**Vertical Bridgman crystal growth furnace**

**Who and why**
- University and industrial labs that grow single crystals of metals and semiconductors, one per run, in one to five days.
- A jolt or an uneven speed spoils a crystal, so the melt must not be disturbed.

**Goals**
- Crystal at least 45 mm in diameter and 50 mm long, tip included
- Up to 1,000 °C continuously; temperatures above and below the freezing line set separately
- Growth speed 0.05 to 25 mm/h, over at least 180 mm of travel so that longer crucibles can follow
- Loading by one standing person, with the crucible 600 to 900 mm above the floor and 25 mm free above it
- The process tube can be seen and reached without breaking its seals

**Must fit**
- The labs' stock quartz tube: 80 mm outside, 72 mm bore, 800 mm long
- Their pump (KF25) and argon line (6.35 mm tube)
- One 230 V, 20 A circuit; no cooling water or compressed air

**Limits**
- Floor area 1,500 x 900 mm in use, doors shut
- Through a doorway 800 mm wide and 2,000 mm high, with the operator's station taken off
- At most 180 kg
- Pump down to 0.02 mbar; run in argon up to 0.15 bar above atmosphere

**Safety**
- Finger gaps of 25 mm to ISO 13854, unless the motion runs only while a control is held
- Touchable surfaces of the hot unit below 70 °C
- Overheating cut off independently of the temperature control

**Volume and supply**
- 30 a year
- We are a laboratory equipment builder with machining, sheet metal, welding, wiring and assembly. Outside firms cast, mould, extrude, coat, plate, print, and work glass and ceramics. Catalogue parts come from the usual distributors.

The designer's answer:

## What the tube and the melt dictate

The 72 mm bore sets the crucible: 60 mm outside leaves 6 mm all round, and 5 mm walls leave a 50 mm crystal. The cavity is 66 mm deep and ends in a cone that selects one grain.

- **Vacuum:** 0.101 N/mm² x π/4 x 80² = 510 N pulls each tube end inward.
- **Power:** 4 kW of heat draws 17.4 A at 230 V. Everything else takes about 1.1 A, which makes 18.5 A in all. Cold coils have about 4% less resistance: 19.2 A.
- **Speed:** at 0.05 mm/h the furnace needs eight hours for 0.4 mm, so drive resolution matters more than force.

## What moves, and what stands still

| Choice | Taken | Rejected, and why |
|---|---|---|
| Growth motion | Furnace climbs along a still tube | Crucible lowered on a rod: the furnace could stand still, but the rod slides through a vacuum seal, whose stick-slip goes straight into the melt |
| Loading | Bottom cap and crucible sink 500 mm | From above: the tube's mouth is 1,708 mm up, far over the 900 mm limit |
| Furnace body | Two halves, the front one a door | Closed cylinder: hides the tube, and cannot come off while the tube is in |
| Lift drive | Servo, 10:1 reducer, ball screw 16 x 4 | Stepper straight on the screw: 200 steps a turn is 0.02 mm a step, one jerk every 24 minutes at 0.05 mm/h |
| Frame | Slotted aluminium profile 60 x 60 | Welded steel: needs straightening and machined seats; at 30 a year, slots let both slides be set to the tube's axis |

## Furnace and hot zone

Two zones, each 100 mm high, are parted by a 10 mm baffle. The chamber is 124 mm wide and the fibre reaches 250 mm, which leaves 47 mm behind the coils' grooves. The end throats are 86 mm wide, 3 mm clear of the tube.

Each zone has two half coils of 13.2 Ω in series: 230² / 26.4 = 2.0 kW. Holding 1,100 °C should take about 1 kW, an estimate still to be tested.

The steel shell stands 21 mm or more off the liner. A 24 V fan blows through that gap in place of cooling water. A thermostat on a post inside the shell opens the heating circuit at 70 °C. A separate limiter, with its own thermocouple in each zone, drops the contactor.

## Lift: 190 mm at a crawl

At the bottom of the stroke the baffle's middle is 24 mm below the tip of the crucible's cavity. It passes the top of the melt after 90 mm. The rest of the stroke leaves room for longer crucibles: 62 mm are free above this one in the tube, but loading under the open clamp allows only 44 - 25 = 19 mm.

One motor turn moves the furnace 0.4 mm. Rated force is (0.16 - 0.035) N m x 10 x 0.87 x 2π / 0.004 m = 1,700 N. The drive is limited to 800 N, against about 200 N of furnace weight. A brake holds it when power fails.

If a limit sensor fails, the furnace runs on for 5 mm to steel stops. A stroke of 200 mm would leave a finger only 21 mm there below the furnace and 22 mm above it; 190 mm leave 26 and 27 mm. Rubber buffers would give under the drive's 800 N, and 2 mm/s needs no cushion.

## Tube ends that carry no load through the glass

Each tube end passes through a steel sleeve held in a 12 mm aluminium fork. Two silicone rings, 79 x 5, lie on either side of a spacer. Three M6 screws draw the end flange on until its collar meets the sleeve. On the way, 45° cones wedge the rings onto the quartz, squeezed 20%.

Vacuum and closing force then run from flange to sleeve to fork. The tube stands on a PTFE cushion with 2 mm of end play. The loading stage closes with up to 530 N, so with vacuum the lower fork can see (510 + 530) N x 0.225 m = 234 N m. Two ribs therefore tie it to the lift's bed.

## Loading stage and closure

A stepper turns a Tr16 x 4 screw. At about 35% efficiency the screw locks itself, so the stage needs no brake. Three polyurethane springs let the cap align itself, and a two-jaw clamp draws the rims together. The stage may move only when a sensor sees both jaws open, and only while its jog switch is held.

## Materials and processes at 30 a year

No piece justifies its own tooling.

| Pieces | Material | Process | What it asks of the shape |
|---|---|---|---|
| Frame rails and posts | 6063-T6 | Extruded, sawn, anodised | Square cuts, no machining |
| Slide beds, carriages, bearing plates, forks | 6061-T6 | Milled, anodised | Related seats in one set-up |
| Bay walls, furnace liners | 304, 1 mm | Laser, folded or rolled | Constant thickness |
| Panels, cabinet, furnace shells | DC01, 1.2 and 1.5 mm | Laser, folded or rolled, powder coated | Toothed washers to earth through the coat |
| Mounting plate | DX51D, 2 mm | Laser, folded, tapped | Bare zinc for earthing |
| Seal sleeves, flanges, cap, pipes | 304 | Turned, pipes sawn, TIG welded where joined | Round, reachable seal faces |
| Clamp jaws | 304 | Milled | Rounded inner corners |
| Heater modules, collars, plugs | Ceramic fibre board | Milled dry | Thick sections, open grooves |
| Crucible and seat | Graphite | Turned | Plain round forms |
| Pedestal | Alumina | Extruded, fired, ground | Straight tube |
| Process tube | Quartz | Drawn, rims bevelled and fire-polished | Lead-in for the rings |

**Bought:** rail guides, screws, bearings, couplings, motors, reducer, heating coils, thermocouples, O-rings, valves, gauge, switchgear, drives, panel computer and both console arms.

## Building it around the tube's axis

1. Bolt up base, uprights and rails; fit the bay walls.
2. Build both slides on the bench and bolt them on; add the portal's top rail, its drive and the drag chain.
3. Fit bottom cap, lower seal and clamp, with the seal's screws slack.
4. Hang the rear furnace half and stand the pedestal.
5. Lower the tube from above, fit the upper seal, centre the tube over the stroke and tighten both flanges.
6. Hang the furnace door; fit electrics, cabinet, console and panels.
7. Test earth, insulation, leaks and limits.

## Check against the brief

The changes to the machine named below are not in the model yet, and all of them hold up its release.

| Target | Verdict |
|---|---|
| Crystal 45 x 50 mm | Met: cavity 50 x 66 mm, its 25 mm cone included |
| 1,000 °C continuous, up to five days | To be tested |
| Separate temperatures | Met: one controller per zone |
| 0.05 to 25 mm/h | To be tested at the slow end; the drive reaches 2 mm/s |
| Travel 180 mm | Met: 190 mm |
| Melt undisturbed | Not shown: the tube stands still, but fans and lift share its frame. Vibration at the crucible must be measured |
| Crucible at 600 to 900 mm, 25 mm free | Met: 711 to 781 mm, 44 mm below the lowest point of the open clamp |
| Tube reachable, seals intact | Met: the door swings 130° |
| Tube, KF25, 6.35 mm gas | Met for pump and gas. Missed for the tube as stocked: its rims must first be bevelled and fire-polished, to pass the seal rings. Can the labs have that done? |
| 230 V, 20 A; no water or air | No water or air is connected. Current not settled: 19.2 A cold, before coil tolerance and mains above 230 V. With these reckoned in, the coils' resistance must rise if the sum passes 20 A |
| 1,500 x 900 mm | Met with both arms out to the left: about 1,350 x 750 mm. Missed with the screen arm swung straight forward: about 1,100 mm deep. Missed too with the keyboard arm swung straight back: 150 + 338 + 350 + 100 = 938 mm. Tighter stops in the screen arm, and new ones in the keyboard arm, whose links have none, must hold screen and tray inside 900 mm; their angles are still to be worked out |
| Doorway 800 x 2,000 mm | Met: 678 x 1,846 mm, console arms off |
| 180 kg | 150 kg estimated; to be weighed |
| 0.02 mbar; 0.15 bar argon | To be tested; relief valve set to 0.25 bar |
| 25 mm finger gaps | Met at the furnace itself: 31 mm below and 32 mm above, and still 26 and 27 mm at the stops; the loading stage is hold-to-run. Missed behind the lift's cover, which is open at the sides: 25 mm between carriage and end plates but 5 mm at the stops, and 20 and 0 mm if a limit sensor fails. Bellows must close those sides. Their folded height, still to be worked out, must come from a longer slide with the carriage set lower on the furnace, not from the travel: 53 mm are free between the lower end plate and the fork's ribs |
| Hot unit below 70 °C | To be tested; the thermostat senses one place. If all of the estimated 1 kW entered the fan's 56 m³/h, the air would warm by 53 K, to 73 °C in a room at 20 °C: the gap's true share, and the fan's size, must be worked out first |
| Independent cut-off | Met: the limiter has its own thermocouples and contact |
| 30 a year | Met: no dedicated tooling |

**Weak spots**
- The upper plug shields the top seal for only the first 113 mm of travel. After that a small plug in the seal does the work, and ring temperature must be measured.
- Changing the tube means lifting it out upward, which needs about 2.5 m of headroom.
- The pump hose rides on the loading stage, which carries the crucible. It needs an anchor on the frame.
- The machine is tall and narrow: about 220 N at the top would tip it, so it must be strapped to a wall: two straps must come in the box and run from the tops of its uprights, splayed outward to hold it sideways too. While wheeled it has no strap, so outriggers must widen its stance, within the 800 mm doorway, until it withstands the 250 N of IEC 61010-1.

design.py (build123d, millimetres) builds the pieces and their assembly, and ends with product, the parts list, where each made piece names the folder of its shop programs. Part 1 of 8:

FILE: design.py
"""Vertical Bridgman crystal growth furnace: two zones, 1200 C, 190 mm of furnace travel along an 80 mm quartz tube.

The tube's axis is x = y = 0. Sizes come first, then the pieces, then their places in the order of assembly, then the product.
"""

import functools
import math
from collections import defaultdict
from contextlib import contextmanager

from build123d import *


RIGHT, LEFT, BACK, FRONT, UP, DOWN = (Vector(v) for v in ((1, 0, 0), (-1, 0, 0), (0, 1, 0), (0, -1, 0), (0, 0, 1), (0, 0, -1)))
CUT, SIDES = Mode.SUBTRACT, (-1, 1)

# ---------------------------------------------------------------- Sizes

# Frame: profile 60 x 60 with two slots of 8 a side
PROFILE, SLOT_OFF, SLOT_W, SLOT_LIP, SLOT_ROOM, SLOT_DEEP, CORE_D = 60, 15, 8.2, 2.1, 16.5, 9, 6.8
HALF_W, FRONT_Y, REAR_Y = 300, -60, 570
INNER_X, SIDE_X = HALF_W - PROFILE, HALF_W - PROFILE / 2
INNER_SLOT_X, OUTER_SLOT_X = SIDE_X - SLOT_OFF, SIDE_X + SLOT_OFF
CASTOR_H, CASTOR_PLATE_T, CASTOR_PLATE = 75, 10, 100
CASTOR_PLATE_HOLES, CASTOR_ANGLES = [(15, 86), (45, 72), (86, 15), (72, 45)], (-75, 20, 60, -117)
BASE_Z = CASTOR_H + CASTOR_PLATE_T
BASE_TOP, MID_TOP, CABINET_TOP, PORTAL_TOP = BASE_Z + PROFILE, 930, 1520, 1685
MID_Z, CABINET_Z, PORTAL_Z = MID_TOP - PROFILE, CABINET_TOP - PROFILE, PORTAL_TOP - PROFILE
UPRIGHT_Y, CROSS_Y, POST_Y = 95, 210, 350  # front faces
UPRIGHT_BACK, POST_BACK = UPRIGHT_Y + PROFILE, POST_Y + PROFILE
CASTOR_AXLE, BASE_CORNERS = Vector(27, 0, 22), ((-HALF_W, FRONT_Y), (HALF_W, FRONT_Y), (HALF_W, REAR_Y), (-HALF_W, REAR_Y))
ANGLE_LEG, ANGLE_T, ANGLE_W, ANGLE_HOLES = 78, 6, 58, (40, 70)
SLOT_NUTS = {  # both ends and the threads of each nut, along the slot
    "Slot nut bar": ((-10, 410), range(0, 401, 100)), "Double slot nut": ((-22.5, 37.5), (0, 30)), "Hammer nut": ((-3.9, 3.9), (0,))}
GUSSET, GUSSET_W, GUSSET_T, GUSSET_HOLES = 60, 28, 4, (48, 18)
STRIP_W, STRIP_T, SHORT_STRIP, SIDE_STRIP = 11, 0.8, 65, 160  # the slots' cover strips

# Walls, panels and cabinet
WALL_T, PANEL_T, COVER_T, GAP = 1, 1.2, 1.5, 0.5
WALL_Y, WALL_RETURN_Y, WALL_SCREW_Y = CROSS_Y - WALL_T, 128, UPRIGHT_BACK - SLOT_OFF
LOWER_WALL_SCREWS, UPPER_WALL_SCREWS, WALL_FOOT_X = (235, 520, 805), (1000, 1240, 1480), 160
TAB_W, TAB_T, PANEL_INSET = 20, 4, 12
CABINET_X, CABINET_BACK, CABINET_FLANGE = HALF_W - 1, REAR_Y - 2, 35
CABINET_SCREWS = (250, 800, 1355)
DOOR_X, DOOR_Z, DOOR_DEEP = CABINET_X - CABINET_FLANGE - 2, (350, CABINET_Z - 3), 18
DOOR_HINGES, LOCK_AT, LOCK_GRIP, OUTLET_AT = (520, 1290), (-218, 900), 23, (0, 1330)
LANDING, SEAL_W, SEAL_T, CAM_RAMP = 14, 10, 5.5, 25
INLET_SCREWS = [(x, z) for x in (-281, 281) for z in (175, 320)]
FAN_AT, FAN_CUT, FAN_BORE, GLAND_AT = (0, 250), 124, 114, (180, 220)
MOUNTING_Z, MOUNTING_SCREWS = (400, 1400), (450, 800, 1350)
CONTROL_Y, CONTROLLER_Z, CONTROLLER_CUT, CONTROLLER_DEEP = 285, (1360, 1285), 45, 87
SWITCH_STEM, SWITCH_DEEP, SWITCH_HOLE, SWITCH_NOTCH, SWITCH_KEY = 22, 47, 22.3, (3.2, 24.1), 3  # keyed hole to IEC 60947-5-1
ISOLATOR_DEEP, ISOLATOR_PLATE, ISOLATOR_PLATE_T, ISOLATOR_HOLES, ISOLATOR_HOLE = 60, 64, 3, 48, 12  # held by four screws
LOCK_D, LOCK_FLATS, LOCK_PLAY = 19, 16, 0.2  # the cam lock's barrel in its double-D hole
STOP_AT, JOG_AT, RESET_AT, ISOLATOR_AT = (Vector(HALF_W, CONTROL_Y, z) for z in (1195, 1125, 1070, 995))
CONSOLE_STOP_AT = Vector(-HALF_W, 260, 1065)  # a second stop, beside the keyboard
PANEL_SPANS = {"Lower panel": (BASE_TOP, MID_Z), "Upper panel": (MID_TOP, CABINET_Z), "Control panel": (MID_TOP, CABINET_Z)}
PANEL_PROPS = {"Lower panel": (), "Upper panel": (1050,), "Control panel": (1060, STOP_AT.Z)}  # more tabs back the buttons

# On the mounting plate, as x and z
HEATER_Z, LOGIC_Z, DRIVE_Z, TERMINAL_Z, MOUNTING_T, HAT_H = 1250, 1030, 785, 560, 2, 7.5
PLATE_Y, HEATER_X, HAT_LENGTHS = POST_Y + MOUNTING_T, 175, {"Top-hat rail": 220, "Short top-hat rail": 110}
HAT_RAILS = [  # each rail with its x and z, and the x of each device on it
    ("Short top-hat rail", 140, HEATER_Z, [("Heater terminals", HEATER_X), ("Zone breaker", 140), ("Zone breaker", 104)]),
    ("Short top-hat rail", -140, HEATER_Z, [("Power supply", -130)]),
    ("Top-hat rail", -85, LOGIC_Z, [("Logic controller", -136), ("Analogue module", -57), ("Safety relay", -16), ("Trip relay", 13.5)]),
    ("Top-hat rail", 85, DRIVE_Z, [("Breaker", 170), ("Contactor", 130), ("Control breaker", 90), ("Mains filter", 50), ("Drive contactor", 10)]),
    ("Top-hat rail", 85, TERMINAL_Z, [("Supply terminals", 170), ("Earth terminals", 130), ("Control terminals", 10)]),
]
DUCT_Z, DUCT_L, DUCT_W, DUCT_H, DUCT_PITCH = (1360, 1140, 920, 660), 400, 30, 60, 20
TRUNK_X, TRUNK_Z, TRUNK_L = (DUCT_L + DUCT_W) / 2 + 2, (DUCT_Z[0] + DUCT_Z[-1]) / 2, DUCT_Z[0] - DUCT_Z[-1] + DUCT_W
SINK_AT, SERVO_DRIVE_AT, STEPPER_DRIVE_AT, SINK_H, RELAY_HOLES = (0, HEATER_Z), (-50, DRIVE_Z + 15), (-150, DRIVE_Z), 36, (60, 47.6)
BOARD, BOARD_R, BOARD_AT, BOARD_OUT = (150, 70, 1.6), 2, (115, 1050), 40
BOARD_HOLE_D, BOARD_HOLES = 3.2, [(x, y) for x in (-68, 0, 68) for y in (-18, 18)]
BOARD_PLUGS = {  # x on the board, upper or lower edge, nets from pin 1 on
    "J1": (-63, 1, "+24V 0V"),
    "J2": (47, 1, "LOGIC 0V STAGE_DOWN STAGE_UP LIFT_DOWN LIFT_UP COOL INLET_ON OUTLET_ON HMI_A HMI_B PRESSURE UNCLAMPED"),
    "J3": (2, 1, "LOGIC 0V LOGIC 0V LOGIC 0V LOGIC 0V LOGIC"),
    "J4": (-35, 1, "SAFETY 0V SAFETY COOL STEPPER 0V 0V 0V"),
    "J5": (60, -1, "CONSOLE 0V HMI_A HMI_B"),
    "J6": (37.5, -1, "LOGIC 0V LIFT_DOWN"),
    "J7": (22.5, -1, "LOGIC 0V LIFT_UP"),
    "J8": (9, -1, "VALVES OUTLET"),
    "J9": (-6, -1, "SAFETY COOL SAFETY 0V"),
    "J10": (-22.5, -1, "LOGIC 0V STAGE_DOWN"),
    "J11": (-39.5, -1, "LOGIC 0V STAGE_UP UNCLAMPED"),
    "J12": (-54.5, -1, "LOGIC PRESSURE"),
    "J13": (-66, -1, "VALVES INLET"),
}

# Earth points: the face under the ring
PLATE_STUD, FRAME_EARTH = Vector(100, PLATE_Y, 415), Vector(INNER_X, POST_BACK - SLOT_OFF, 380)
DOOR_STUD, INLET_STUD, RING_T = Vector(205, CABINET_BACK - PANEL_T, 440), Vector(110, CABINET_BACK, 300), 1
PANEL_STUD, WASHER_M4_T, WASHER_T, WASHER_M6_T = Vector(HALF_W - PANEL_T, 235, 975), 0.5, 0.6, 0.7

# Cable ways
MOTOR_GLAND, VALVE_GLAND = Vector(-135, 228, CABINET_TOP + PANEL_T), Vector(90, 325, CABINET_TOP + PANEL_T)
STAGE_GLAND, LIMIT_GLAND, STEPPER_GLAND = Vector(120, WALL_Y, 690), Vector(100, WALL_Y, 775), Vector(120, WALL_Y, 820)
CONSOLE_GLAND, MAINS_GLAND = Vector(-HALF_W, 210, 1025), Vector(GLAND_AT[0], CABINET_BACK + PANEL_T, GLAND_AT[1])
GROMMETS = {"servo": (SERVO_DRIVE_AT[0], 600), "stepper": (STEPPER_DRIVE_AT[0], 700), "isolator": (TRUNK_X, 600), "panel": (30, 1100)}
GROMMETS |= {"heaters": (HEATER_X, 1330), "relays": (SINK_AT[0], 1330), "stop": (-170, 1100)}
GROMMETS |= {name: (55 + 30 * k, 958) for k, name in enumerate(("console", "lift limits", "outlet", "loading limits", "stage"))}
GROMMET_D, TIE_H = 20, 5
TIES = [  # a piece, the way that its face looks, and each mount's place with the way of its cable
    ("Lower wall", FRONT, {name: ((x, WALL_Y, z), UP) for name, x, z in (
        ("limit 1", 84, 323), ("limit 2", 84, 528), ("limit 3", 92, 660), ("spare", 120, 250))}),
    ("Head plate", UP, {"outlet 1": ((32, 125, PORTAL_TOP + 12), BACK), "outlet 2": ((90, 205, PORTAL_TOP + 12), BACK)}),
    ("Left wall", BACK, {name: ((x, CROSS_Y, z), way) for name, x, z, way in (
        ("lift 1", -95, 1340, DOWN), ("lift 2", -95, 1170, DOWN), ("lift 3", -85, 1020, DOWN), ("console 1", -170, CONSOLE_GLAND.Z, RIGHT),
        ("servo 0", -135, 1435, DOWN))}),
    ("Mounting plate", FRONT, {name: ((x, POST_Y, z), way) for name, x, z, way in (
        ("servo 1", -135, 1250, DOWN), ("servo 2", -135, 1075, DOWN), ("servo 3", -110, 900, DOWN), ("servo 4", -50, 745, DOWN),
        ("outlet 3", 100, 1350, DOWN), ("outlet 4", 115, 1200, DOWN), ("outlet 5", 115, 1050, DOWN), ("stepper 1", 20, 690, LEFT), ("console 2", -60, 958, RIGHT),
        ("lift 4", 0, 1000, RIGHT), ("pair 1", 145, 870, UP), ("stage 1", 175, 820, UP), ("isolator 1", TRUNK_X, 700, UP), ("isolator 2", TRUNK_X, 860, UP),
        ("panel 1", 160, 1100, RIGHT), ("panel 2", 190, 1155, UP), ("panel 3", 190, 1215, UP), ("couple 1", 88, 1180, DOWN), ("couple 2", 88, 1040, DOWN),
        ("stop 1", -170, 1010, DOWN))}),
    ("Mounting plate", BACK, {name: ((x, PLATE_Y, z), way) for name, x, z, way in (
        ("mains 1", 170, 420, UP), ("earth 1", 130, 480, DOWN), ("fan 1", 10, 440, UP), ("crucible 1", 5, 946, LEFT))}),
]

# Both slides, from the screw's axis: size 15 rails, screws 16 x 4
BED_FACE, BED_T, GUIDE_H, CARRIAGE_T = 22, 20, 28, 23
BED_BACK, CARRIAGE_BACK = BED_FACE + BED_T, BED_FACE - GUIDE_H
CARRIAGE_FACE = CARRIAGE_BACK - CARRIAGE_T
RAIL_W, RAIL_PITCH, BLOCK_HOLES, RUNNER_STEEL, RUNNER_END = 15, 60, 26, 19.7, 30.7
LEDGE_W, LEDGE_H, LIMIT_LEAD, NIPPLE_Y, NUT_NIPPLE = 6, 2, 17, -22.5, Vector(18, 0, 10)
LIFT_NUT_PORT, GREASE_PIPE_L = Vector(-24, 0, 5), 75  # the lift's nut is greased from the left, past the carriage
SCREW_D, LEAD, NUT_D, NUT_PCD, NUT_FLAT, NUT_BLOCK_H = 16, 4, 28, 38, 20, 30
NUT_BLOCK_HOLES = [(x, z) for x in (-20.5, 20.5) for z in (7, 23)]
LARGE_COUPLING, SMALL_COUPLING = (32, 40, 13, 4, 12), (25, 32, 11, 3, 8)  # diameter, length, hub, screw and its length
SUPPORT_SEAT, SUPPORT_PILOT, SUPPORT_PCD, SUPPORT_L, COUPLING_Z = 19, 36, 44, 31, 44
BEARING_D, BEARING_W, BEARING_SUNK, JOURNAL_D, JOURNAL_L, JOURNAL_TIGHT = 26, 8, 4.3, 10, 10.5, 0.01  # bearing 6000 on k6
BORE_GROOVE, SHAFT_GROOVE, GROOVE_EDGE = (27.2, 1.3), (9.6, 1.1), 2  # DIN 472 and DIN 471: diameter and width
BEARING_FLOAT = BEARING_SUNK - GROOVE_EDGE - BORE_GROOVE[1]  # each way
STEPPER_PILOT, REDUCER_PILOT, SERVO_PILOT, LEAD_IN = 38.2, 40, 30, 0.5

# Loading stage
LOAD_Y, LOAD_STROKE, LOAD_X, LOAD_RAIL_X, LOAD_RAIL_L = WALL_Y - BED_BACK, 500, 70, 52, 680
LOAD_FOOT, LOAD_HEAD, LOAD_PLATE_T, LOAD_BED_TOP, STEPPER_Z, STEPPER_HOLES = 100, 784, 15, 852, 872, 47.14
LOAD_RAIL_Z, LOAD_CARRIAGE, LOAD_BLOCKS = LOAD_FOOT + 2, (616, 725), (641, 703)
LOAD_BED_SCREWS, SPARE_THREADS = (200, 300, 400, 500, 600, 760), [(x, z) for x in (-58, 58) for z in (812, 840)]
SPARE_THREADS += [(x, z) for x in (-24, 24) for z in (135, 165, 265)] + [(0, z) for z in LOAD_BED_SCREWS[1:4]]
STOOL_X, STOOL_BACK, STOOL_HOLES = 35, 30, [(x, y) for x in (-29.5, 29.5) for y in (-20, 8)]
SHELF_Z, SHELF_X, SHELF_TIP, RIB_T, RIB_X, RIB_SCREWS = (705, 735), 66, -12, 10, 56, (70, 120)
RIB_TIE = 662  # a screw ties each rib to the carriage, between the runners' screws
STOP_BOLT_AT, STOP_BOLT_L = (42, -23), 55  # hangs from the head, and is set to meet the shelf as the cap closes
HOLDER_Z, HOLDER_AF, HOLDER_BORE, HOLDER_GRIP, EAR_T, EAR_W = 715, 88, 32, 14, 5, 20
# Each of the cap's springs is squeezed from 20 to 17 and presses with 120 N: 19 N of pump hose leave the pedestal upright,
# and the cap gives way to the closure's O-ring from 310 N on, so that the stage reaches its stop bolt with 530 N at most.
SPRING_PCD, SPRING_ANGLES, SPRING_SQUEEZE = 112, (0, 90, 180), 0.5

# Furnace slide
LIFT_Y, LIFT_STROKE, LIFT_X, LIFT_RAIL_X, LIFT_RAIL_L = 203, 190, 66, 46, 438
LIFT_FOOT, LIFT_HEAD, LIFT_PLATE_T, LIFT_FRONT = 1060, 1500, 20, -31.5
LIFT_DROP = 20  # the furnace stands so far up its stroke, whose stops keep it 25 or more from portal and fork (ISO 13854, fingers)
LIFT_ENDS = (-LIFT_DROP, LIFT_STROKE - LIFT_DROP)
LIFT_TRIP, LIFT_OVERRUN = (1, 2), 5  # past the stroke's ends: to the lower and the upper limit, and to the stops
LIFT_RANGE = (LIFT_ENDS[0] - LIFT_OVERRUN, LIFT_ENDS[1] + LIFT_OVERRUN)
LIFT_RAIL_Z, LIFT_CARRIAGE, LIFT_BLOCKS, LIFT_NUT_Z = LIFT_FOOT + 1, (1105, 1305), (1140, 1270), 1160
WING_X, WING_SCREWS, LIFT_STOP_AT, COVER_SCREW_X, END_SCREW_X = 78, (1130, 1280), (46, -18), 33, 40
LIFT_STOP_L = LIFT_CARRIAGE[0] + LIFT_RANGE[0] - LIFT_FOOT
HEAD_POST_T, HEAD_POST_HOLES, GEAR_COVER_SCREWS = 12, (-14, 10), (1532, 1665)
GUARD_BORE, GUARD_L, GUARD_SUNK, KEY_HOLE, KEY_HOLE_Z = 27, 63, 3, 8, -15  # the servo coupling's guard
REDUCER_L, REDUCER_PCD, REDUCER_RATIO = 88, 60, 10
DOWEL_D, DOWEL_L, DOWEL_SEAT, DOWEL_FIT, DOWEL_ROOM = 4, 16, 3.98, 4.02, 10  # ISO 2338: one half is pressed in, the other slips
SERVO_Z, SERVO_PCD, SERVO_STOOL_Y, SERVO_STOOL_X = 1755, 46, 145, 23
CHAIN_X, CHAIN_Z, CHAIN_R, CHAIN_H, CHAIN_Y = 124, 1484, 28, 14, (169, 207)
CHAIN_END_Z, GUARD_Y, GUARD_SCREWS = 1390, 165, (1310, 1390)
CHAIN_MID, CHAIN_WALL, LINK_Z, LINK_EAR, LINK_SCREWS = sum(CHAIN_Y) / 2, 1.5, 1240, -29, (-8, -22)
CHAIN_GLANDS = {"heater": Vector(185, CROSS_Y, 1315), "couple": Vector(CHAIN_X + CHAIN_R, CROSS_Y, 1300)}

# Furnace; a half lies on the +y side of its parting plane
FURNACE_Z, FURNACE_H, SHELL_X, SHELL_Y, SHELL_R, SHELL_T, CAP_H = 1010, 403, 169, 149, 20, 1.5, 20
FURNACE_MID, INSIDE_H = FURNACE_Z + FURNACE_H / 2, FURNACE_H - 2 * SHELL_T
SIDE_POST, BACK_POST, PARTING_Y, SPACER_T = (12, 30), (25, 10), 5, 3
SIDE_POST_Y = PARTING_Y + SPACER_T + SIDE_POST[1] / 2
SIDE_POST_X, BACK_POST_Y = SHELL_X - SHELL_T - SIDE_POST[0] / 2, SHELL_Y - SHELL_T - BACK_POST[1] / 2
CAP_SCREWS = [(s * x, y) for s in (-1, 1) for x, y in ((SIDE_POST_X, SIDE_POST_Y), (WING_X, BACK_POST_Y))]
LINER_SCREWS = (-170, 170)
FIBRE_R, CHAMBER_R, THROAT_R, ZONE_H, BAFFLE_H, REBATE_X = 125, 62, 43, 100, 10, 115.5
COLLAR_H = (INSIDE_H - BAFFLE_H) / 2 - ZONE_H
# A coil is 11.6 m of 1.3 wire in 252 turns, 7 in each bend, 13.2 ohm hot: 2.1 W/cm2 at full power, and half that or less while a zone holds its heat.
COIL_D, COIL_R, COIL_RUNS, COIL_PITCH, COIL_START = 16, 70, 4, 24, 20
COUPLE_ANGLE, COUPLE_L, COUPLE_NUT_H, COUPLE_HEAD = 33, 78, 6.5, 18  # the zones' couples screw out through the terminals' window
COUPLE_Z, LOWER_TRIP_Z = ZONE_H / 2, ZONE_H / 2 - COIL_PITCH  # in a module: a zone's couple, and the lower zone's trip couple
KEEPER_D, KEEPER_FIT, KEEPER_PCD, KEEPER_DEEP, KEEPER_PLAY = 3, 3.1, 120.5, 10, 1  # rods before the coils' grooves
KEEPER_ANGLES = [22.5 + 45 * k for k in range(4)]
COIL_Z = [ZONE_H / 2 + (k - (COIL_RUNS - 1) / 2) * COIL_PITCH for k in range(COIL_RUNS)]
TAIL_X, TAIL_Z, SLEEVE_Y = COIL_R + COIL_D / 2, (COIL_Z[0], COIL_Z[-1]), (27.5, 110)  # a sleeve lies between its tail's bend and the terminal
TAIL_D, TERMINAL_BODY, TERMINAL_FIX, TERMINAL_GRIP = 2.8, (-14, 12, 7, 8), -9, 6  # its two ends, half width and half height
TERMINAL_Y, TERMINAL_RAIL_X, TERMINAL_RAIL_T = SLEEVE_Y[1] + TERMINAL_BODY[2], TAIL_X - TERMINAL_BODY[3], 2
PINCH_TIPS = [Vector(x, 0, TAIL_D / 2) for x in (0, 7)]  # where a terminal's screws meet tail and lead
COIL_GROOVE, TURN_ROOM, TAIL_HOLE, COUPLE_HOLE, TRIP_HOLE = COIL_D + 0.2, 28, 6.1, 5.1, 6
ZONE_Z = (-BAFFLE_H / 2 - ZONE_H, BAFFLE_H / 2)
COUPLE_LEVELS = {"lower": ZONE_Z[0] + COUPLE_Z, "upper": ZONE_Z[1] + COUPLE_Z, "lower_trip": ZONE_Z[0] + LOWER_TRIP_Z}
TRIP_AT, TRIP_WAY, BUSH_D, BUSH_X = (-67, 50), RIGHT.rotate(Axis.Z, 71), 13, 147.7
SIGHT_Z, SIGHT_D = COIL_Z[-1] - COIL_PITCH / 2, 5  # the trip couple's tip looks into the chamber between two runs of the coil
SIGHT_AT, SIGHT_L, TRIP_DEEP = Vector(TRIP_AT[0], TURN_ROOM, SIGHT_Z), TRIP_AT[1] - TURN_ROOM + SIGHT_D, ZONE_H - SIGHT_Z + SIGHT_D
INTERLOCK, INTERLOCK_Y, INTERLOCK_GRIP = (13, 26, 36), 2.5, 9  # the door's switch and its magnet, on the cool latch posts
INTERLOCK_SCREWS, THERMOSTAT_AT, THERMOSTAT_H = [(21.5, s * 11) for s in SIDES], (SIDE_POST_Y, -85), 12
BLOWER_AT, BLOWER, BLOWER_T, BLOWER_BORE, BLOWER_HOLES = Vector(-119, SHELL_Y, 0), 60, 25, 57, 50  # the shell's fan
BLOWER_CUT, GUARD_WIRE, GUARD_EYE = 48, 1.6, 1.8
JACK_AT, JACK_CUT, JACK_OUT, JACK_IN = BLOWER_AT + DOWN * 55, (7.1, 7.9), 7, 10  # the fan's Micro-Fit socket and its cut-out
JUNCTION_AT, JUNCTION, JUNCTION_POLES = BLOWER_AT + (0, -SHELL_T, -100), (38, 18, 15), (-14, -7, 7, 14)  # terminals of fan and thermostat
JUNCTION_GRIP, JUNCTION_BORE_H = 5, 6
LID_Y, LID_Z, LID_LAP, CLIP_OFF, CLIP_T = (58, 122), 108, 8, 13, 1.2  # terminal covers and clips
TRIP_BUSH, TRIP_STUD = TRIP_WAY * 85 + TRIP_AT, TRIP_WAY * 43 + TRIP_AT + TRIP_WAY.cross(UP) * CLIP_OFF  # the lead lies low, to pass under the portal
LEADS_D, PAIR_D, WINDOW_L = 6, 3, 180  # the heater's leads, a couple's cable, and the window in which the leads cross the hinge
SHELL_STUD, CLIP_STUD = Vector(SHELL_X - SHELL_T, 103, -140), Vector(SHELL_X - SHELL_T, 48, -130)
# The bare hinge post is each half's earth bar, with a screw for each wire: to the other half, to its shell, and from the cabinet.
POST_EARTHS = {name: Vector(SIDE_POST_X - SIDE_POST[0] / 2, 30, -177 + 14 * k) for k, name in enumerate(("link", "bond", "feed"))}
HEATER_GLAND, COUPLE_GLAND, COUPLE_STUD = Vector(131, SHELL_Y, 1078), Vector(117, SHELL_Y, 1048), Vector(-52, SHELL_Y - SHELL_T, 1240)
SHELL_GLANDS, GLAND_SIZES = {"heater": HEATER_GLAND, "couple": COUPLE_GLAND}, {"heater": 16, "couple": 20}
GAP_STUD, CORNER_STUD = (Vector(x, SHELL_Y - SHELL_T, COUPLE_GLAND.Z + s * CLIP_OFF) for x, s in ((-10, 1), (-125, -1)))
HINGE_Z, HINGE_HOLE, HINGE_T, HINGE_PIN_Z = 130, 18, 3, 5.5
LATCH_Z, LATCH_HOLES, LATCH_PIVOT = 128, (14, 7), (-29, 6)
HANDLE_Y, HANDLE_SPAN, HANDLE_OUT, HANDLE_D, HANDLE_R, HANDLE_THREAD = 25, 96, 26, 8, 14, 9

# Tube and seals; a seal is measured from its fork's face toward the tube's end
TUBE_D, TUBE_BORE, TUBE_L = 80, 72, 800
TUBE_RIM, TUBE_LEAD_IN, TUBE_LEAD_ANGLE = 0.8, 3.5, 20  # the bevelled, fire-polished rims lead the tube through its rings (ISO 3601-2)
FORK_T, FORK_X, FORK_TIP = 12, 66, -10
FORK_SCREWS = [(x, CROSS_Y + y) for x in (-73, 73) for y in (15, 45)]
# Two ribs tie the lower fork to the lift's bed; they stay low under the furnace, to leave a finger's room at the bottom of its stroke.
FORK_RIB_T, FORK_RIB_X, FORK_RIB_Y, FORK_RIB_H = 12, 59, (25, 55, 165, 210), (5, 17, 45)
FORK_RIB_SCREWS, FORK_RIB_TIE = (60, 130, 200), 34
HEAD_PLATE_SCREWS = [(x, UPRIGHT_Y + y) for x in (-52, 52) for y in (15, 45)]
HEAD_TOP = PORTAL_TOP + FORK_T
TUBE_TOP = 11
TUBE_END = TUBE_L - (HEAD_TOP - MID_TOP) - TUBE_TOP
CUSHION_T, END_PLAY = 2, 2  # a cushion lies at each end of the tube, the upper one with play under the top flange
FLANGE_D, FLANGE_PCD, SLEEVE_D, SLEEVE_L, SLEEVE_FLANGE, FLANGE_Z = 125, 109, 94, 21, 9, (11, 17)
CROWN_H, SEAT_WALL = 1.5, 2  # metal that the flanges add over and round the tube's ends
# The draw screws wedge each ring onto the quartz between the spacer and a 45 degree cone, one in the sleeve and one in the flange.
# The flange's ring so seals flange to quartz. Four turns back, both rings lie loose in the sleeve's bore and the tube slides through them.
SEAL_BORE, SEAL_RING_BORE, SEAL_CORD, SEAL_ROOM, SEAL_PLAY, SEAL_LEAD_IN = 81, 79, 5, 91, 0.2, 1
SEAL_LEG, SEAL_LAND, SPACER_Z, SPACER_H = 6.8, 0.5, -2, 5  # a triangular gland of this leg squeezes the cord 20 %
SEAL_SEATS = ((SPACER_Z, -1), (SPACER_Z + SPACER_H, 1))  # the spacer's faces, and the way that each looks
SEAL_STOP_D = 98  # each flange's collar bears on its sleeve, so that screws, vacuum and stage load the forks and not the quartz
DRAW_ANGLES, FORK_ANGLES = (90, 210, 330), (30, 150)
NECK_D, RIM_D, RIM_RECESS, RIM_FACE, RIM_T, RIM_SLOPE, RING_WEB = 82, 94, 76.2, 82, 3, math.tan(math.radians(15)), 3.9
CLOSURE_Z = MID_TOP - RIM_FACE - RING_WEB / 2
JAW_R, JAW_H, JAW_PIVOT, JAW_OPEN, SWING_AT, LUG_Y = 54, 20, 68, 13, (-72, -7), 13
JAW_BORE, JAW_ROOT, JAW_PIN, JAW_SLOT, SWING_SEAT, KNUCKLE_PLAY = NECK_D + 3, RIM_D + 3, 8, (SWING_AT[0] + 8, 6.2), 3.98, 0.05
JAW_FLOAT, JAW_LEAD_IN, JAW_PIN_PLAY = 0.3, 1, 0.04  # the jaws find the rims: float each way along the pin, chamfer of the lips
JAW_RELIEF_D, JAW_RELIEF_X = 64, 18  # frees the last 27 degrees of each flank, which would wedge
JAW_TAIL, JAW_ANCHOR, ANCHOR_Z, JAW_SENSOR_X, JAW_SENSOR_L = (34, 42, 13, 24), (38, 20), 16, 26, 25  # from the pivot, as the jaws stand open
POST_T, POST_TOP, POST_STEP, POST_THREAD, POST_SCREWS = 10, MID_TOP - CLOSURE_Z, 15, 10, (0, 15)
KNUCKLE_D, KNUCKLE_H, STOP_FINGER = 18, POST_STEP - JAW_FLOAT, (13, 21)  # the open jaws' tails lie against the post's finger
CAP_Z, CAP_FLOOR, CAP_PCD, CAP_ANGLES = 757, 12, 60, (0, 120, 240)
KF_RIM, KF_RECESS, KF_DEEP, KF_STUB, PIPE_D, PIPE_BORE = 40, 26.2, 2.5, 20, 25, 22  # KF25 flange
KF_BAND_D, KF_BAND_BORE, KF_BAND_W, KF_LUG_T, KF_LUG_Y, KF_BOLT_X, KF_HINGE_X, TOP_CLAMP_ANGLE = 49, 34, 14, 9, 8, 31, -29.5, 45
GAS_D, GAS_BORE, BOSS_D, SOCKET_D, PROBE_BORE = 6.35, 4.55, 18, 20, 4  # 1/4 inch gas tube, and what is welded into pipe and cap
INLET_BORE, INLET_END, RISER_D, RISER_R = 4, 24, 3.5, 28  # the gas way in the cap's floor
BRANCH_ANGLE, BRANCH_Z, BRANCH_START, BRANCH_END, GAUGE_AT, GAUGE_SEAT = -25, 784, 34, 150, 97, 18
VALVE_L, BALL_AT, SENSOR_AT, SENSOR_SEAT = 106, 78, 50, 20
RELIEF_ANGLE, RELIEF_Z, BOSS_L = BRANCH_ANGLE + 90, 800, 12
INLET_ANGLE, INLET_Z, INLET_VALVE_AT = -62, CAP_Z + CAP_FLOOR / 2, 95
OUTLET_ANGLE, OUTLET_Z, OUTLET_VALVE_AT, STANDPIPE_TOP, FITTING_END, FITTING_DEEP = 153, 1780, 85, 1825, 45, 12
PEDESTAL_Z, PEDESTAL_D, PEDESTAL_BORE, PEDESTAL_L, CRUCIBLE_D, CRUCIBLE_H = 772, 16, 8, 435, 60, 70
PLUG_D, LOWER_PLUG, UPPER_PLUG = 68, (935, 1033), (1345, 1410)  # a second lower plug stands on the first
SEAL_PLUG = (HEAD_TOP - SLEEVE_L, HEAD_TOP + TUBE_TOP - 2)  # shades the top seal once the hot zone has risen past the upper plug
SEAL_PLUG_D, HANGER_SLEEVE_D = TUBE_BORE - 2, 6.5
PEDESTAL_FIT, PORT_DEEP, SEAT_SOCKET, SEAT_FLOOR, CONE_TIP = PEDESTAL_D + 0.1, 11, 16, 4, 4
HANGER_D, HANGER_L = 4, STANDPIPE_TOP - UPPER_PLUG[0] - 5
HANGER_FIT, HANGER_HEAD, HANGER_BOSS, HANGER_THREAD = HANGER_D + 0.1, (8, 1.5), (10, -15), 8
VENT_D, VENT_AT, VENT_WAY, VENT_L = 1.5, Vector(HANGER_BOSS[0] / 2, 0, HANGER_BOSS[1] + HANGER_THREAD + 1), LEFT, HANGER_BOSS[0] / 2
G14, G18 = (13.16, 1.337), (9.73, 0.907)  # pipe threads G1/4 and G1/8, set in thread sealant: diameter, pitch

# Console
ARM_AT, ARM_MOUNT_Z, TRAY_MOUNT_Z = Vector(-351, UPRIGHT_Y + PROFILE / 2, 1042), (-122, -6), (-50, 84)
ARM_L, ARM_RISE, ARM_PIVOT_X, ARM_PIVOT_Z, ARM_HEAD_OFF, EXTENSION_L, SWIVEL_WASHER_T = 236, 51, -38, (63, 15), 24, 186, 3
EXTENSION_H, PAN_H, SCREEN_TILT_Z, SCREEN_LUG, ARM_PLATE_T = 40, 30, 16, 18, 3
SHOULDER_SWING, ELBOW_SWING, PAN_SWING, SCREEN_TILT, FINGER_ANGLE = (-90, 90), (-105, 105), (-170, 10), 25, 40  # from stop to stop
SCREEN_W, SCREEN_H, SCREEN_T, SCREEN_OFF, TILT_OFF, VESA, BEZEL_INSET = 286, 228, 40, 45, 26, 75, 13
TRAY_ARM_AT, TRAY_LINKS, TRAY_ANGLES, TRAY_LINK_H = Vector(-335, 338, 950), (170, 180), (175, 206, -5), 28
TRAY, TRAY_OFF, TRAY_HEAD_H, TRAY_PLATE, TRAY_HOLES = (570, 200, 4), -23, 63, (80, 76, 4), (64, 62)
TRAY_BARREL_H, TRAY_TILT_AT, TRAY_TILT, TONGUE_R, TONGUE_T = 33, Vector(-29, 0, 19), 15, 11, 16
CHEEK_R, CHEEK_Y, TURNTABLE_Z, TURNTABLE_STUD, TILT_BOLT_D, TILT_BOLT_L, TILT_NUT_H = 18, 13, 44, 10, 8, 35, 8
KEYBOARD_AT, MOUSE_AT = (-16, -7), (197, -3)

# Screws: clearance holes, and heads by thread (diameter, height, key)
CLEAR = {3: 3.4, 4: 4.5, 5: 5.5, 6: 6.6}
PITCH = {3: 0.5, 4: 0.7, 5: 0.8, 6: 1, 8: 1.25, 12: 1.75}
CLINCH_D, CLINCH_M3_D, NUT_M6_H, BOLT_HEAD_H = 6.4, 4.2, 5.2, 4
CAP_HEAD = {3: (5.5, 3, 2.5), 4: (7, 4, 3), 5: (8.5, 5, 4), 6: (10, 6, 5)}
BUTTON_HEAD = {3: (5.7, 1.65, 2), 4: (7.6, 2.2, 2.5), 5: (9.5, 2.75, 3), 6: (10.5, 3.3, 4)}

# ---------------------------------------------------------------- Features


def at(origin, up=UP, x=None):
    """The place at origin whose z axis points along up."""
    return Location(Plane(origin, x_dir=x, z_dir=up))


def polar(r, angle, z=0):
    return Vector(r * math.cos(math.radians(angle)), r * math.sin(math.radians(angle)), z)


def bolt_circle(d, z=0, angles=(45, 135, 225, 315)):
    return [polar(d / 2, angle, z) for angle in angles]


def corners(w, h, z=0):
    return [Vector(i * w / 2, j * h / 2, z) for i in SIDES for j in SIDES]


def block(xs, ys, zs, mode=Mode.ADD):
    """A box between two values on each axis."""
    with Locations(tuple(sum(span) / 2 for span in (xs, ys, zs))):
        Box(*(abs(b - a) for a, b in (xs, ys, zs)), mode=mode)


def rod(d, start, way, length, mode=Mode.ADD):
    with Locations(at(start, way)):
        Cylinder(d / 2, length, align=(Align.CENTER, Align.CENTER, Align.MIN), mode=mode)


def drill(d, points, way, depth):
    with Locations(*[at(p, way) for p in points]):
        Cylinder(d / 2, depth, align=(Align.CENTER, Align.CENTER, Align.MIN), mode=CUT)


def tap(d, points, way, depth):
    """Blind threads; the core hole runs three pitches further."""
    drill(d, points, way, depth)
    drill(d - PITCH[d], points, way, depth + 3 * PITCH[d])


def bored_seat(d, mouth, way, depth):
    """A bore that takes a pilot or a bearing, with its lead-in."""
    drill(d, [mouth], way, depth)
    with Locations(at(mouth, way)):
        Cone(d / 2 + LEAD_IN, d / 2, LEAD_IN, align=(Align.CENTER, Align.CENTER, Align.MIN), mode=CUT)


def counterbore(thread, points, way, depth, sink):
    drill(CLEAR[thread], points, way, depth)
    drill(CAP_HEAD[thread][0] + 1, points, way, sink)


def outline(points):
    """A face through corners (u, v) or (u, v, radius)."""
    face = Face(Wire.make_polygon([p[:2] for p in points]))
    for u, v, radius in (p for p in points if len(p) == 3):
        face = face.fillet_2d(radius, [min(face.vertices(), key=lambda c: math.hypot(c.X - u, c.Y - v))])
    return face


def oblong(us, vs, radius):
    return outline([(us[0], vs[0], radius), (us[1], vs[0], radius), (us[1], vs[1], radius), (us[0], vs[1], radius)])


def regular(flats, sides=6):
    return outline([tuple(polar(flats / 2 / math.cos(math.pi / sides), 360 / sides * (k + 0.5)))[:2] for k in range(sides)])


def with_cutter_radius(face, radius):
    """The face with its hollow corners rounded."""
    def hollow(corner):
        return sum(face.is_inside(Vector(corner) + polar(0.3, angle)) for angle in range(5, 360, 10)) > 19

    return face.fillet_2d(radius, [corner for corner in face.vertices() if hollow(corner)])


def folded(points, t, radius=None):
    """The section of a sheet with square bends: one face follows the points, and the metal lies to their left."""
    radius, line = radius or t, [Vector(p) for p in points]
    ways = [(b - a).normalized() for a, b in zip(line, line[1:])]
    near, far = [points[0]], [tuple(line[0] + UP.cross(ways[0]) * t)[:2]]
    for p, a, b in zip(line[1:], ways, ways[1:]):
        left, q = a.cross(b).Z > 0, p + UP.cross(a + b) * t
        near.append((p.X, p.Y, radius + t * left))
        far.append((q.X, q.Y, radius + t * (not left)))
    return outline([*near, points[-1], tuple(line[-1] + UP.cross(ways[-1]) * t)[:2], *far[::-1]])


def prism(face, axis, span, mode=Mode.ADD):
    """Extrudes a face along an axis; its u and v are y, z for "X", x, z for "Y" and x, y for "Z"."""
    plane, way = {"X": (Plane.YZ, RIGHT), "Y": (Plane.XZ, BACK), "Z": (Plane.XY, UP)}[axis]
    extrude(face.moved(Location(way * span[0]) * plane.location), amount=span[1] - span[0], dir=way, mode=mode)


def turned(points, mode=Mode.ADD):
    """Revolves a profile of (r, z) about the z axis."""
    revolve(outline(points).moved(Plane.XZ.location), Axis.Z, mode=mode)


def ring(outer, inner, span, mode=Mode.ADD):
    turned([(inner / 2, span[0]), (outer / 2, span[0]), (outer / 2, span[1]), (inner / 2, span[1])], mode)


def plain_ring(outer, inner, length):
    with BuildPart() as piece:
        ring(outer, inner, (0, length))
    return piece.part


def clamp_rim(rim, neck, recess, bore, face, way=1, lead_in=0):
    """The profile of a rim with a 15 degree back, from its neck round to its bore; its face looks along way."""
    back = RIM_T + (rim - neck) / 2 * RIM_SLOPE
    mouth = [(recess + 2 * lead_in, 0), (recess, lead_in)] if lead_in else [(recess, 0)]
    return [(d / 2, face - way * z) for d, z in ((neck, back), (rim, RIM_T), (rim, 0), *mouth, (recess, KF_DEEP), (bore, KF_DEEP))]


# ---------------------------------------------------------------- Standard parts


def make_cap_screw(d, length):
    head, high, key = CAP_HEAD[d]
    with BuildPart() as screw:
        turned([(0, -length), (d / 2, -length), (d / 2, 0), (head / 2, 0), (head / 2, 0.9 * high), (0.45 * head, high), (0, high)])
        prism(regular(key), "Z", (0.45 * high, high), CUT)
    return screw.part


def make_button_screw(d, length):
    head, high, key = BUTTON_HEAD[d]
    with BuildPart() as screw:
        turned([(0, -length), (d / 2, -length), (d / 2, 0), (head / 2, 0), (head / 2, 0.45 * high, 0.6 * high), (0.65 * key, high), (0, high)])
        prism(regular(key), "Z", (0.35 * high, high), CUT)
    return screw.part


def make_hexagon_bolt(length):
    with BuildPart() as bolt:
        prism(regular(10), "Z", (0, BOLT_HEAD_H))
        rod(6, (0, 0, 0), DOWN, length)
    return bolt.part


def nut(flats, thread, high):
    with BuildPart() as piece:
        prism(regular(flats), "Z", (0, high))
        Hole(thread / 2)
    return piece.part


def make_nut_m4():
    return nut(7, 4, 3.2)


def make_nut_m5():
    return nut(8, 5, 4.7)


def make_nut_m6():
    return nut(10, 6, NUT_M6_H)


def make_earthing_screw():  # its cup point cuts through the profile's anodised skin
    with BuildPart() as screw:
        turned([(0, 0.8), (1.4, 0), (1.6, 0), (3, 1.4), (3, 25), (0, 25)])
        prism(regular(3), "Z", (21.5, 25), CUT)
    return screw.part


def make_earth_stud():
    with BuildPart() as stud:
        turned([(0, 0), (2.5, 0), (2.5, 11.4), (1.9, 12), (0, 12)])
    return stud.part


def toothed_washer(d, bore, t):  # DIN 6797 A
    with BuildPart() as washer:
        with BuildSketch():
            Circle(d / 2)
            with PolarLocations(d / 2, 8):
                Rectangle(2.4, 1.4, mode=CUT)
        extrude(amount=t)
        Hole(bore / 2)
    return washer.part


def make_toothed_washer_m4():
    return toothed_washer(8, 4.3, WASHER_M4_T)


def make_toothed_washer():
    return toothed_washer(10, 5.3, WASHER_T)


def make_toothed_washer_m6():
    return toothed_washer(11, 6.4, WASHER_M6_T)


def make_dowel():
    with BuildPart() as pin:
        rod(DOWEL_D, (0, 0, 0), UP, DOWEL_L)
        chamfer(pin.edges().filter_by(GeomType.CIRCLE), 0.4)
    return pin.part


def clinch_nut(thread, shank, d, high):
    with BuildPart() as piece:
        turned([(thread / 2, -0.9), (shank / 2, -0.9), (shank / 2, 0), (d / 2, 0), (d / 2, high), (thread / 2, high)])
    return piece.part


def make_clinch_nut():
    return clinch_nut(5, CLINCH_D, 8.7, 2)


def make_clinch_nut_m3():
    return clinch_nut(3, CLINCH_M3_D, 6.3, 1.5)


def slot_nut(ends, threads):  # the ridges on its shoulders, which bite through the anodised skin and earth the frame, are left off
    with BuildPart() as piece:
        prism(outline([(-8, 0), (-8, -2.4), (-6.2, -4.2), (6.2, -4.2), (8, -2.4), (8, 0)]), "X", ends)
        block(ends, (-3.9, 3.9), (0, 1.6))
        with Locations([(x, 0) for x in threads]):
            Hole(3)
    return piece.part


def make_hammer_nut():
    return slot_nut(*SLOT_NUTS["Hammer nut"])


def make_double_slot_nut():
    return slot_nut(*SLOT_NUTS["Double slot nut"])


def make_slot_nut_bar():
    return slot_nut(*SLOT_NUTS["Slot nut bar"])


def o_ring(bore, cord):
    with BuildPart() as piece:
        Torus((bore + cord) / 2, cord / 2)
    return piece.part


# ---------------------------------------------------------------- Frame


@functools.cache
def profile_section():
    half = PROFILE / 2
    flank = [(0, SLOT_W / 2), (SLOT_LIP, SLOT_W / 2), (SLOT_LIP, SLOT_ROOM / 2), (4.8, SLOT_ROOM / 2), (SLOT_DEEP, SLOT_W / 2)]
    slot = [(half - deep, w) for deep, w in flank] + [(half - deep, -w) for deep, w in flank[::-1]]
    arm = [(12, -9.5), (19.5, -9.5), (24.5, -4.5), (27.8, -4.5), (27.8, 4.5), (24.5, 4.5), (19.5, 9.5), (12, 9.5)]  # the hollow
    with BuildSketch() as section:
        RectangleRounded(PROFILE, PROFILE, 2)
        with PolarLocations(0, 4), Locations((0, -SLOT_OFF), (0, SLOT_OFF)):
            Polygon(*slot, align=None, mode=CUT)
        with GridLocations(2 * SLOT_OFF, 2 * SLOT_OFF, 2, 2):
            Circle(CORE_D / 2, mode=CUT)
        Polygon(*[Vector(p).rotate(Axis.Z, turn) for turn in (0, 90, 180, 270) for p in arm], align=None, mode=CUT)
    return section.sketch


PROFILE_LENGTHS = {
    "Base rail": REAR_Y - FRONT_Y,
    "Cross rail": 2 * INNER_X,
    "Upright": PORTAL_TOP - BASE_TOP,
    "Cabinet post": CABINET_Z - BASE_TOP,
    "Middle side rail": POST_Y - UPRIGHT_BACK,
    "Top side rail": REAR_Y - UPRIGHT_BACK,
    "Spine": MID_Z - BASE_TOP,
}


def profile(name):
    with BuildPart() as bar:
        extrude(profile_section(), PROFILE_LENGTHS[name], dir=UP)
    return bar.part


def make_base_rail():
    return profile("Base rail")


def make_cross_rail():
    return profile("Cross rail")


def make_upright():
    return profile("Upright")


def make_cabinet_post():
    return profile("Cabinet post")


def make_middle_side_rail():
    return profile("Middle side rail")


def make_top_side_rail():
    return profile("Top side rail")


def make_spine():
    return profile("Spine")


def make_end_cap():
    with BuildPart() as cap:
        prism(oblong((-PROFILE / 2, PROFILE / 2), (-PROFILE / 2, PROFILE / 2), 2), "Z", (0, 3))
        for peg in corners(2 * SLOT_OFF, 2 * SLOT_OFF):
            rod(CORE_D + 0.08, peg, DOWN, 8)
    return cap.part


def make_slot_cover(length):
    """A strip whose two barbed legs catch behind the lips of a slot 8."""
    leg = SLOT_W / 2 - 0.05
    half = [(leg - STRIP_T, 0), (leg - STRIP_T, -4.5), (leg - 0.3, -4.5), (leg + 0.4, -SLOT_LIP), (leg, -SLOT_LIP), (leg, 0)]
    half += [(STRIP_W / 2, 0), (STRIP_W / 2 - STRIP_T, STRIP_T)]
    with BuildPart() as strip:
        prism(outline(half + [(-y, z) for y, z in half[::-1]]), "X", (0, length))
    return strip.part


def make_angle_bracket():
    with BuildPart() as bracket:
        legs = [(0, 0), (ANGLE_LEG, 0), (ANGLE_LEG, ANGLE_T, 2), (31, ANGLE_T, 2), (ANGLE_T, 31, 2), (ANGLE_T, ANGLE_LEG, 2), (0, ANGLE_LEG)]
        prism(outline(legs), "Z", (-ANGLE_W / 2, ANGLE_W / 2))
        prism(outline([(ANGLE_T, ANGLE_T, 1.5), (25, ANGLE_T, 1.5), (ANGLE_T, 25, 1.5)]), "Z", (-ANGLE_W / 2, ANGLE_W / 2), CUT)
        drill(CLEAR[6], [(u, 0, s * SLOT_OFF) for u in ANGLE_HOLES for s in SIDES], BACK, ANGLE_T)
        drill(CLEAR[6], [(0, u, s * SLOT_OFF) for u in ANGLE_HOLES for s in SIDES], RIGHT, ANGLE_T)
    return bracket.part


def make_gusset():
    with BuildPart() as gusset:
        prism(outline([(0, 0), (GUSSET, 0), (GUSSET, GUSSET_T), (GUSSET_T, GUSSET), (0, GUSSET)]), "Z", (-GUSSET_W / 2, GUSSET_W / 2))
        block((GUSSET_T, GUSSET), (GUSSET_T, GUSSET), (3 - GUSSET_W / 2, GUSSET_W / 2 - 3), CUT)
        drill(CLEAR[6], [(u, 0, 0) for u in GUSSET_HOLES], BACK, GUSSET_T)
        drill(CLEAR[6], [(0, u, 0) for u in GUSSET_HOLES], RIGHT, GUSSET_T)
    return gusset.part


def make_castor_plate():
    with BuildPart() as plate:
        prism(outline([(0, 0, 2), (CASTOR_PLATE, 0, 2), (CASTOR_PLATE, 40, 2), (40, CASTOR_PLATE, 2), (0, CASTOR_PLATE, 2)]), "Z", (0, CASTOR_PLATE_T))
        counterbore(6, CASTOR_PLATE_HOLES, UP, CASTOR_PLATE_T, 6)
        drill(12, [(PROFILE / 2, PROFILE / 2)], UP, CASTOR_PLATE_T)
    return plate.part


def make_castor_top():
    with BuildPart() as top:
        prism(oblong((-27.5, 27.5), (-27.5, 27.5), 5), "Z", (CASTOR_H - 7, CASTOR_H))
        rod(12, (0, 0, CASTOR_H), UP, CASTOR_PLATE_T - GAP)
    return top.part


def make_castor_body():
    with BuildPart() as body:
        for z, long, wide, radius in ((13, 78, 62, 27), (28, 83, 66, 29), (48, 72, 60, 27), (CASTOR_H - 7, 54, 54, 24)):
            with BuildSketch(Plane.XY.offset(z)):
                RectangleRounded(long, wide, radius)
        loft()
        block((1, 50), (-13, 13), (0, 48), CUT)  # the wheel's slot
        rod(49, (-9, 0, 41), UP, 14, CUT)  # the thumb wheel's window
        block((-50, -9), (-40, 40), (41, 55), CUT)
    return body.part

def make_castor_wheel():
    with BuildPart() as wheel:
        rod(2 * CASTOR_AXLE.Z, CASTOR_AXLE + FRONT * 11.5, BACK, 23)
        fillet(wheel.edges().filter_by(GeomType.CIRCLE), 3)
        rod(14, CASTOR_AXLE + FRONT * 13, BACK, 26)
    return wheel.part


def make_castor_foot():  # the thumb wheel screws it down to the floor; neither has a joint of its own
    with BuildPart() as foot:
        with BuildSketch(Plane.XY.offset(5)):
            with Locations((-12, 0)):
                Circle(26)
        extrude(amount=8)
        block((1, 50), (-13, 13), (0, 48), CUT)
    return foot.part


def make_castor_thumb_wheel():
    with BuildPart() as wheel:
        with BuildSketch(Plane((-9, 0, 41))):
            Circle(24)
            with PolarLocations(24.5, 16):
                Circle(2.5, mode=CUT)
        extrude(amount=13)
    return wheel.part


# ---------------------------------------------------------------- Walls, panels and cabinet


def make_lower_wall():
    with BuildPart() as wall:
        section = folded([(INNER_X, WALL_RETURN_Y - CROSS_Y), (INNER_X, 0), (-INNER_X, 0), (-INNER_X, WALL_RETURN_Y - CROSS_Y)], WALL_T)
        prism(section, "Z", (GAP, MID_Z - BASE_TOP - GAP))
        drill(CLEAR[6], [(-INNER_X, WALL_SCREW_Y - CROSS_Y, z - BASE_TOP) for z in LOWER_WALL_SCREWS], RIGHT, 2 * INNER_X)
        drill(8, [(s * SLOT_OFF, 0, z - BASE_TOP) for s in SIDES for z in LOAD_BED_SCREWS], FRONT, WALL_T)
        for d, gland in ((20.2, STAGE_GLAND), (16.2, LIMIT_GLAND), (16.2, STEPPER_GLAND)):
            drill(d, [gland - (0, WALL_Y + WALL_T, BASE_TOP)], BACK, WALL_T)
    return wall.part


def upper_wall():
    high = PORTAL_TOP - MID_TOP - 1
    with BuildPart() as wall:
        prism(folded([(INNER_X, WALL_RETURN_Y - CROSS_Y), (INNER_X, 0), (LIFT_X + 2, 0)], WALL_T), "Z", (4, high))
        prism(folded([(-WALL_T, 4), (-WALL_T, 0), (25, 0)], WALL_T), "X", (WALL_FOOT_X - 70, WALL_FOOT_X + 70))  # foot
        block((0, 82), (-2, 1), (0, 22), CUT)  # clears the tube fork
        block((INNER_X - 2, INNER_X), (-100, UPRIGHT_BACK + 1 - CROSS_Y), (PORTAL_Z - ANGLE_LEG - 2 - MID_TOP, high), CUT)  # clears the portal's bracket
        drill(CLEAR[6], [(INNER_X, WALL_SCREW_Y - CROSS_Y, z - MID_TOP) for z in UPPER_WALL_SCREWS], LEFT, WALL_T)
        drill(CLEAR[6], [(WALL_FOOT_X, SLOT_OFF, 0)], UP, WALL_T)
    return wall.part


def make_left_wall():
    with BuildPart() as wall:
        add(upper_wall().mirror(Plane.YZ))
    return wall.part


def make_right_wall():
    holes = [(CHAIN_X, z) for z in GUARD_SCREWS] + [(CHAIN_X + CHAIN_R + CHAIN_H / 2 + 15, CHAIN_END_Z + s * 8) for s in SIDES]
    with BuildPart() as wall:
        add(upper_wall())
        drill(CLEAR[4], [(x, 0, z - MID_TOP) for x, z in holes], FRONT, WALL_T)  # for the drag chain
        for name, gland in CHAIN_GLANDS.items():
            drill(GLAND_SIZES[name] + 0.2, [gland - (0, CROSS_Y, MID_TOP)], FRONT, WALL_T)
    return wall.part


def make_panel_tab():
    with BuildPart() as tab:
        prism(outline([(0, 0), (20, 0), (20, TAB_T), (TAB_T, TAB_T), (TAB_T, 20), (0, 20)]), "Z", (-TAB_W / 2, TAB_W / 2))
        drill(CLEAR[6], [(SLOT_OFF - PANEL_T, 0, 0)], BACK, TAB_T)
        drill(4, [(0, PANEL_INSET, 0)], RIGHT, TAB_T)
    return tab.part


def panel_screws(piece):
    """The heights of a side panel's tabs."""
    bottom, top = PANEL_SPANS[piece]
    return (bottom + PANEL_INSET, *PANEL_PROPS[piece], top - PANEL_INSET)


def side_panel(piece):
    wide, (bottom, top) = POST_Y - UPRIGHT_BACK, PANEL_SPANS[piece]
    half = (top - bottom) / 2
    prism(oblong((GAP - wide / 2, wide / 2 - GAP), (GAP - half, half - GAP), 1), "Z", (-PANEL_T, 0))
    drill(CLEAR[4], [(s * (wide / 2 - PANEL_INSET), z - bottom - half) for s in SIDES for z in panel_screws(piece)], DOWN, PANEL_T)


def switch_holes(points):
    """Holes for 22 mm operators, each with the notch for its key."""
    wide, across = SWITCH_NOTCH
    drill(SWITCH_HOLE, points, DOWN, PANEL_T)
    for u, v in points:
        block((u - wide / 2, u + wide / 2), (v, v + across - SWITCH_HOLE / 2), (-PANEL_T, 0), CUT)


def make_lower_panel():
    with BuildPart() as panel:
        side_panel("Lower panel")
    return panel.part


def make_upper_panel():
    gland, stop = (((UPRIGHT_BACK + POST_Y) / 2 - p.Y, p.Z - (MID_TOP + CABINET_Z) / 2) for p in (CONSOLE_GLAND, CONSOLE_STOP_AT))
    with BuildPart() as panel:
        side_panel("Upper panel")
        drill(16.2, [gland], DOWN, PANEL_T)
        switch_holes([stop])
    return panel.part


def make_control_panel():
    u, middle = CONTROL_Y - (UPRIGHT_BACK + POST_Y) / 2, (MID_TOP + CABINET_Z) / 2
    with BuildPart() as panel:
        side_panel("Control panel")
        with Locations(*[(u, z - middle) for z in CONTROLLER_Z]):
            Box(CONTROLLER_CUT, CONTROLLER_CUT, 4 * PANEL_T, mode=CUT)
        switch_holes([(u, p.Z - middle) for p in (STOP_AT, JOG_AT, RESET_AT)])
        isolator = Vector(u, ISOLATOR_AT.Z - middle)
        drill(ISOLATOR_HOLE, [isolator], DOWN, PANEL_T)
        drill(CLEAR[4], [isolator + p for p in corners(ISOLATOR_HOLES, ISOLATOR_HOLES)], DOWN, PANEL_T)
        drill(5, [(u + PANEL_STUD.Y - CONTROL_Y, PANEL_STUD.Z - middle)], DOWN, PANEL_T)
    return panel.part


DOOR_PIN_X, DOOR_SCREWS = DOOR_X + 1, [z + s * HINGE_HOLE for z in DOOR_HINGES for s in SIDES]
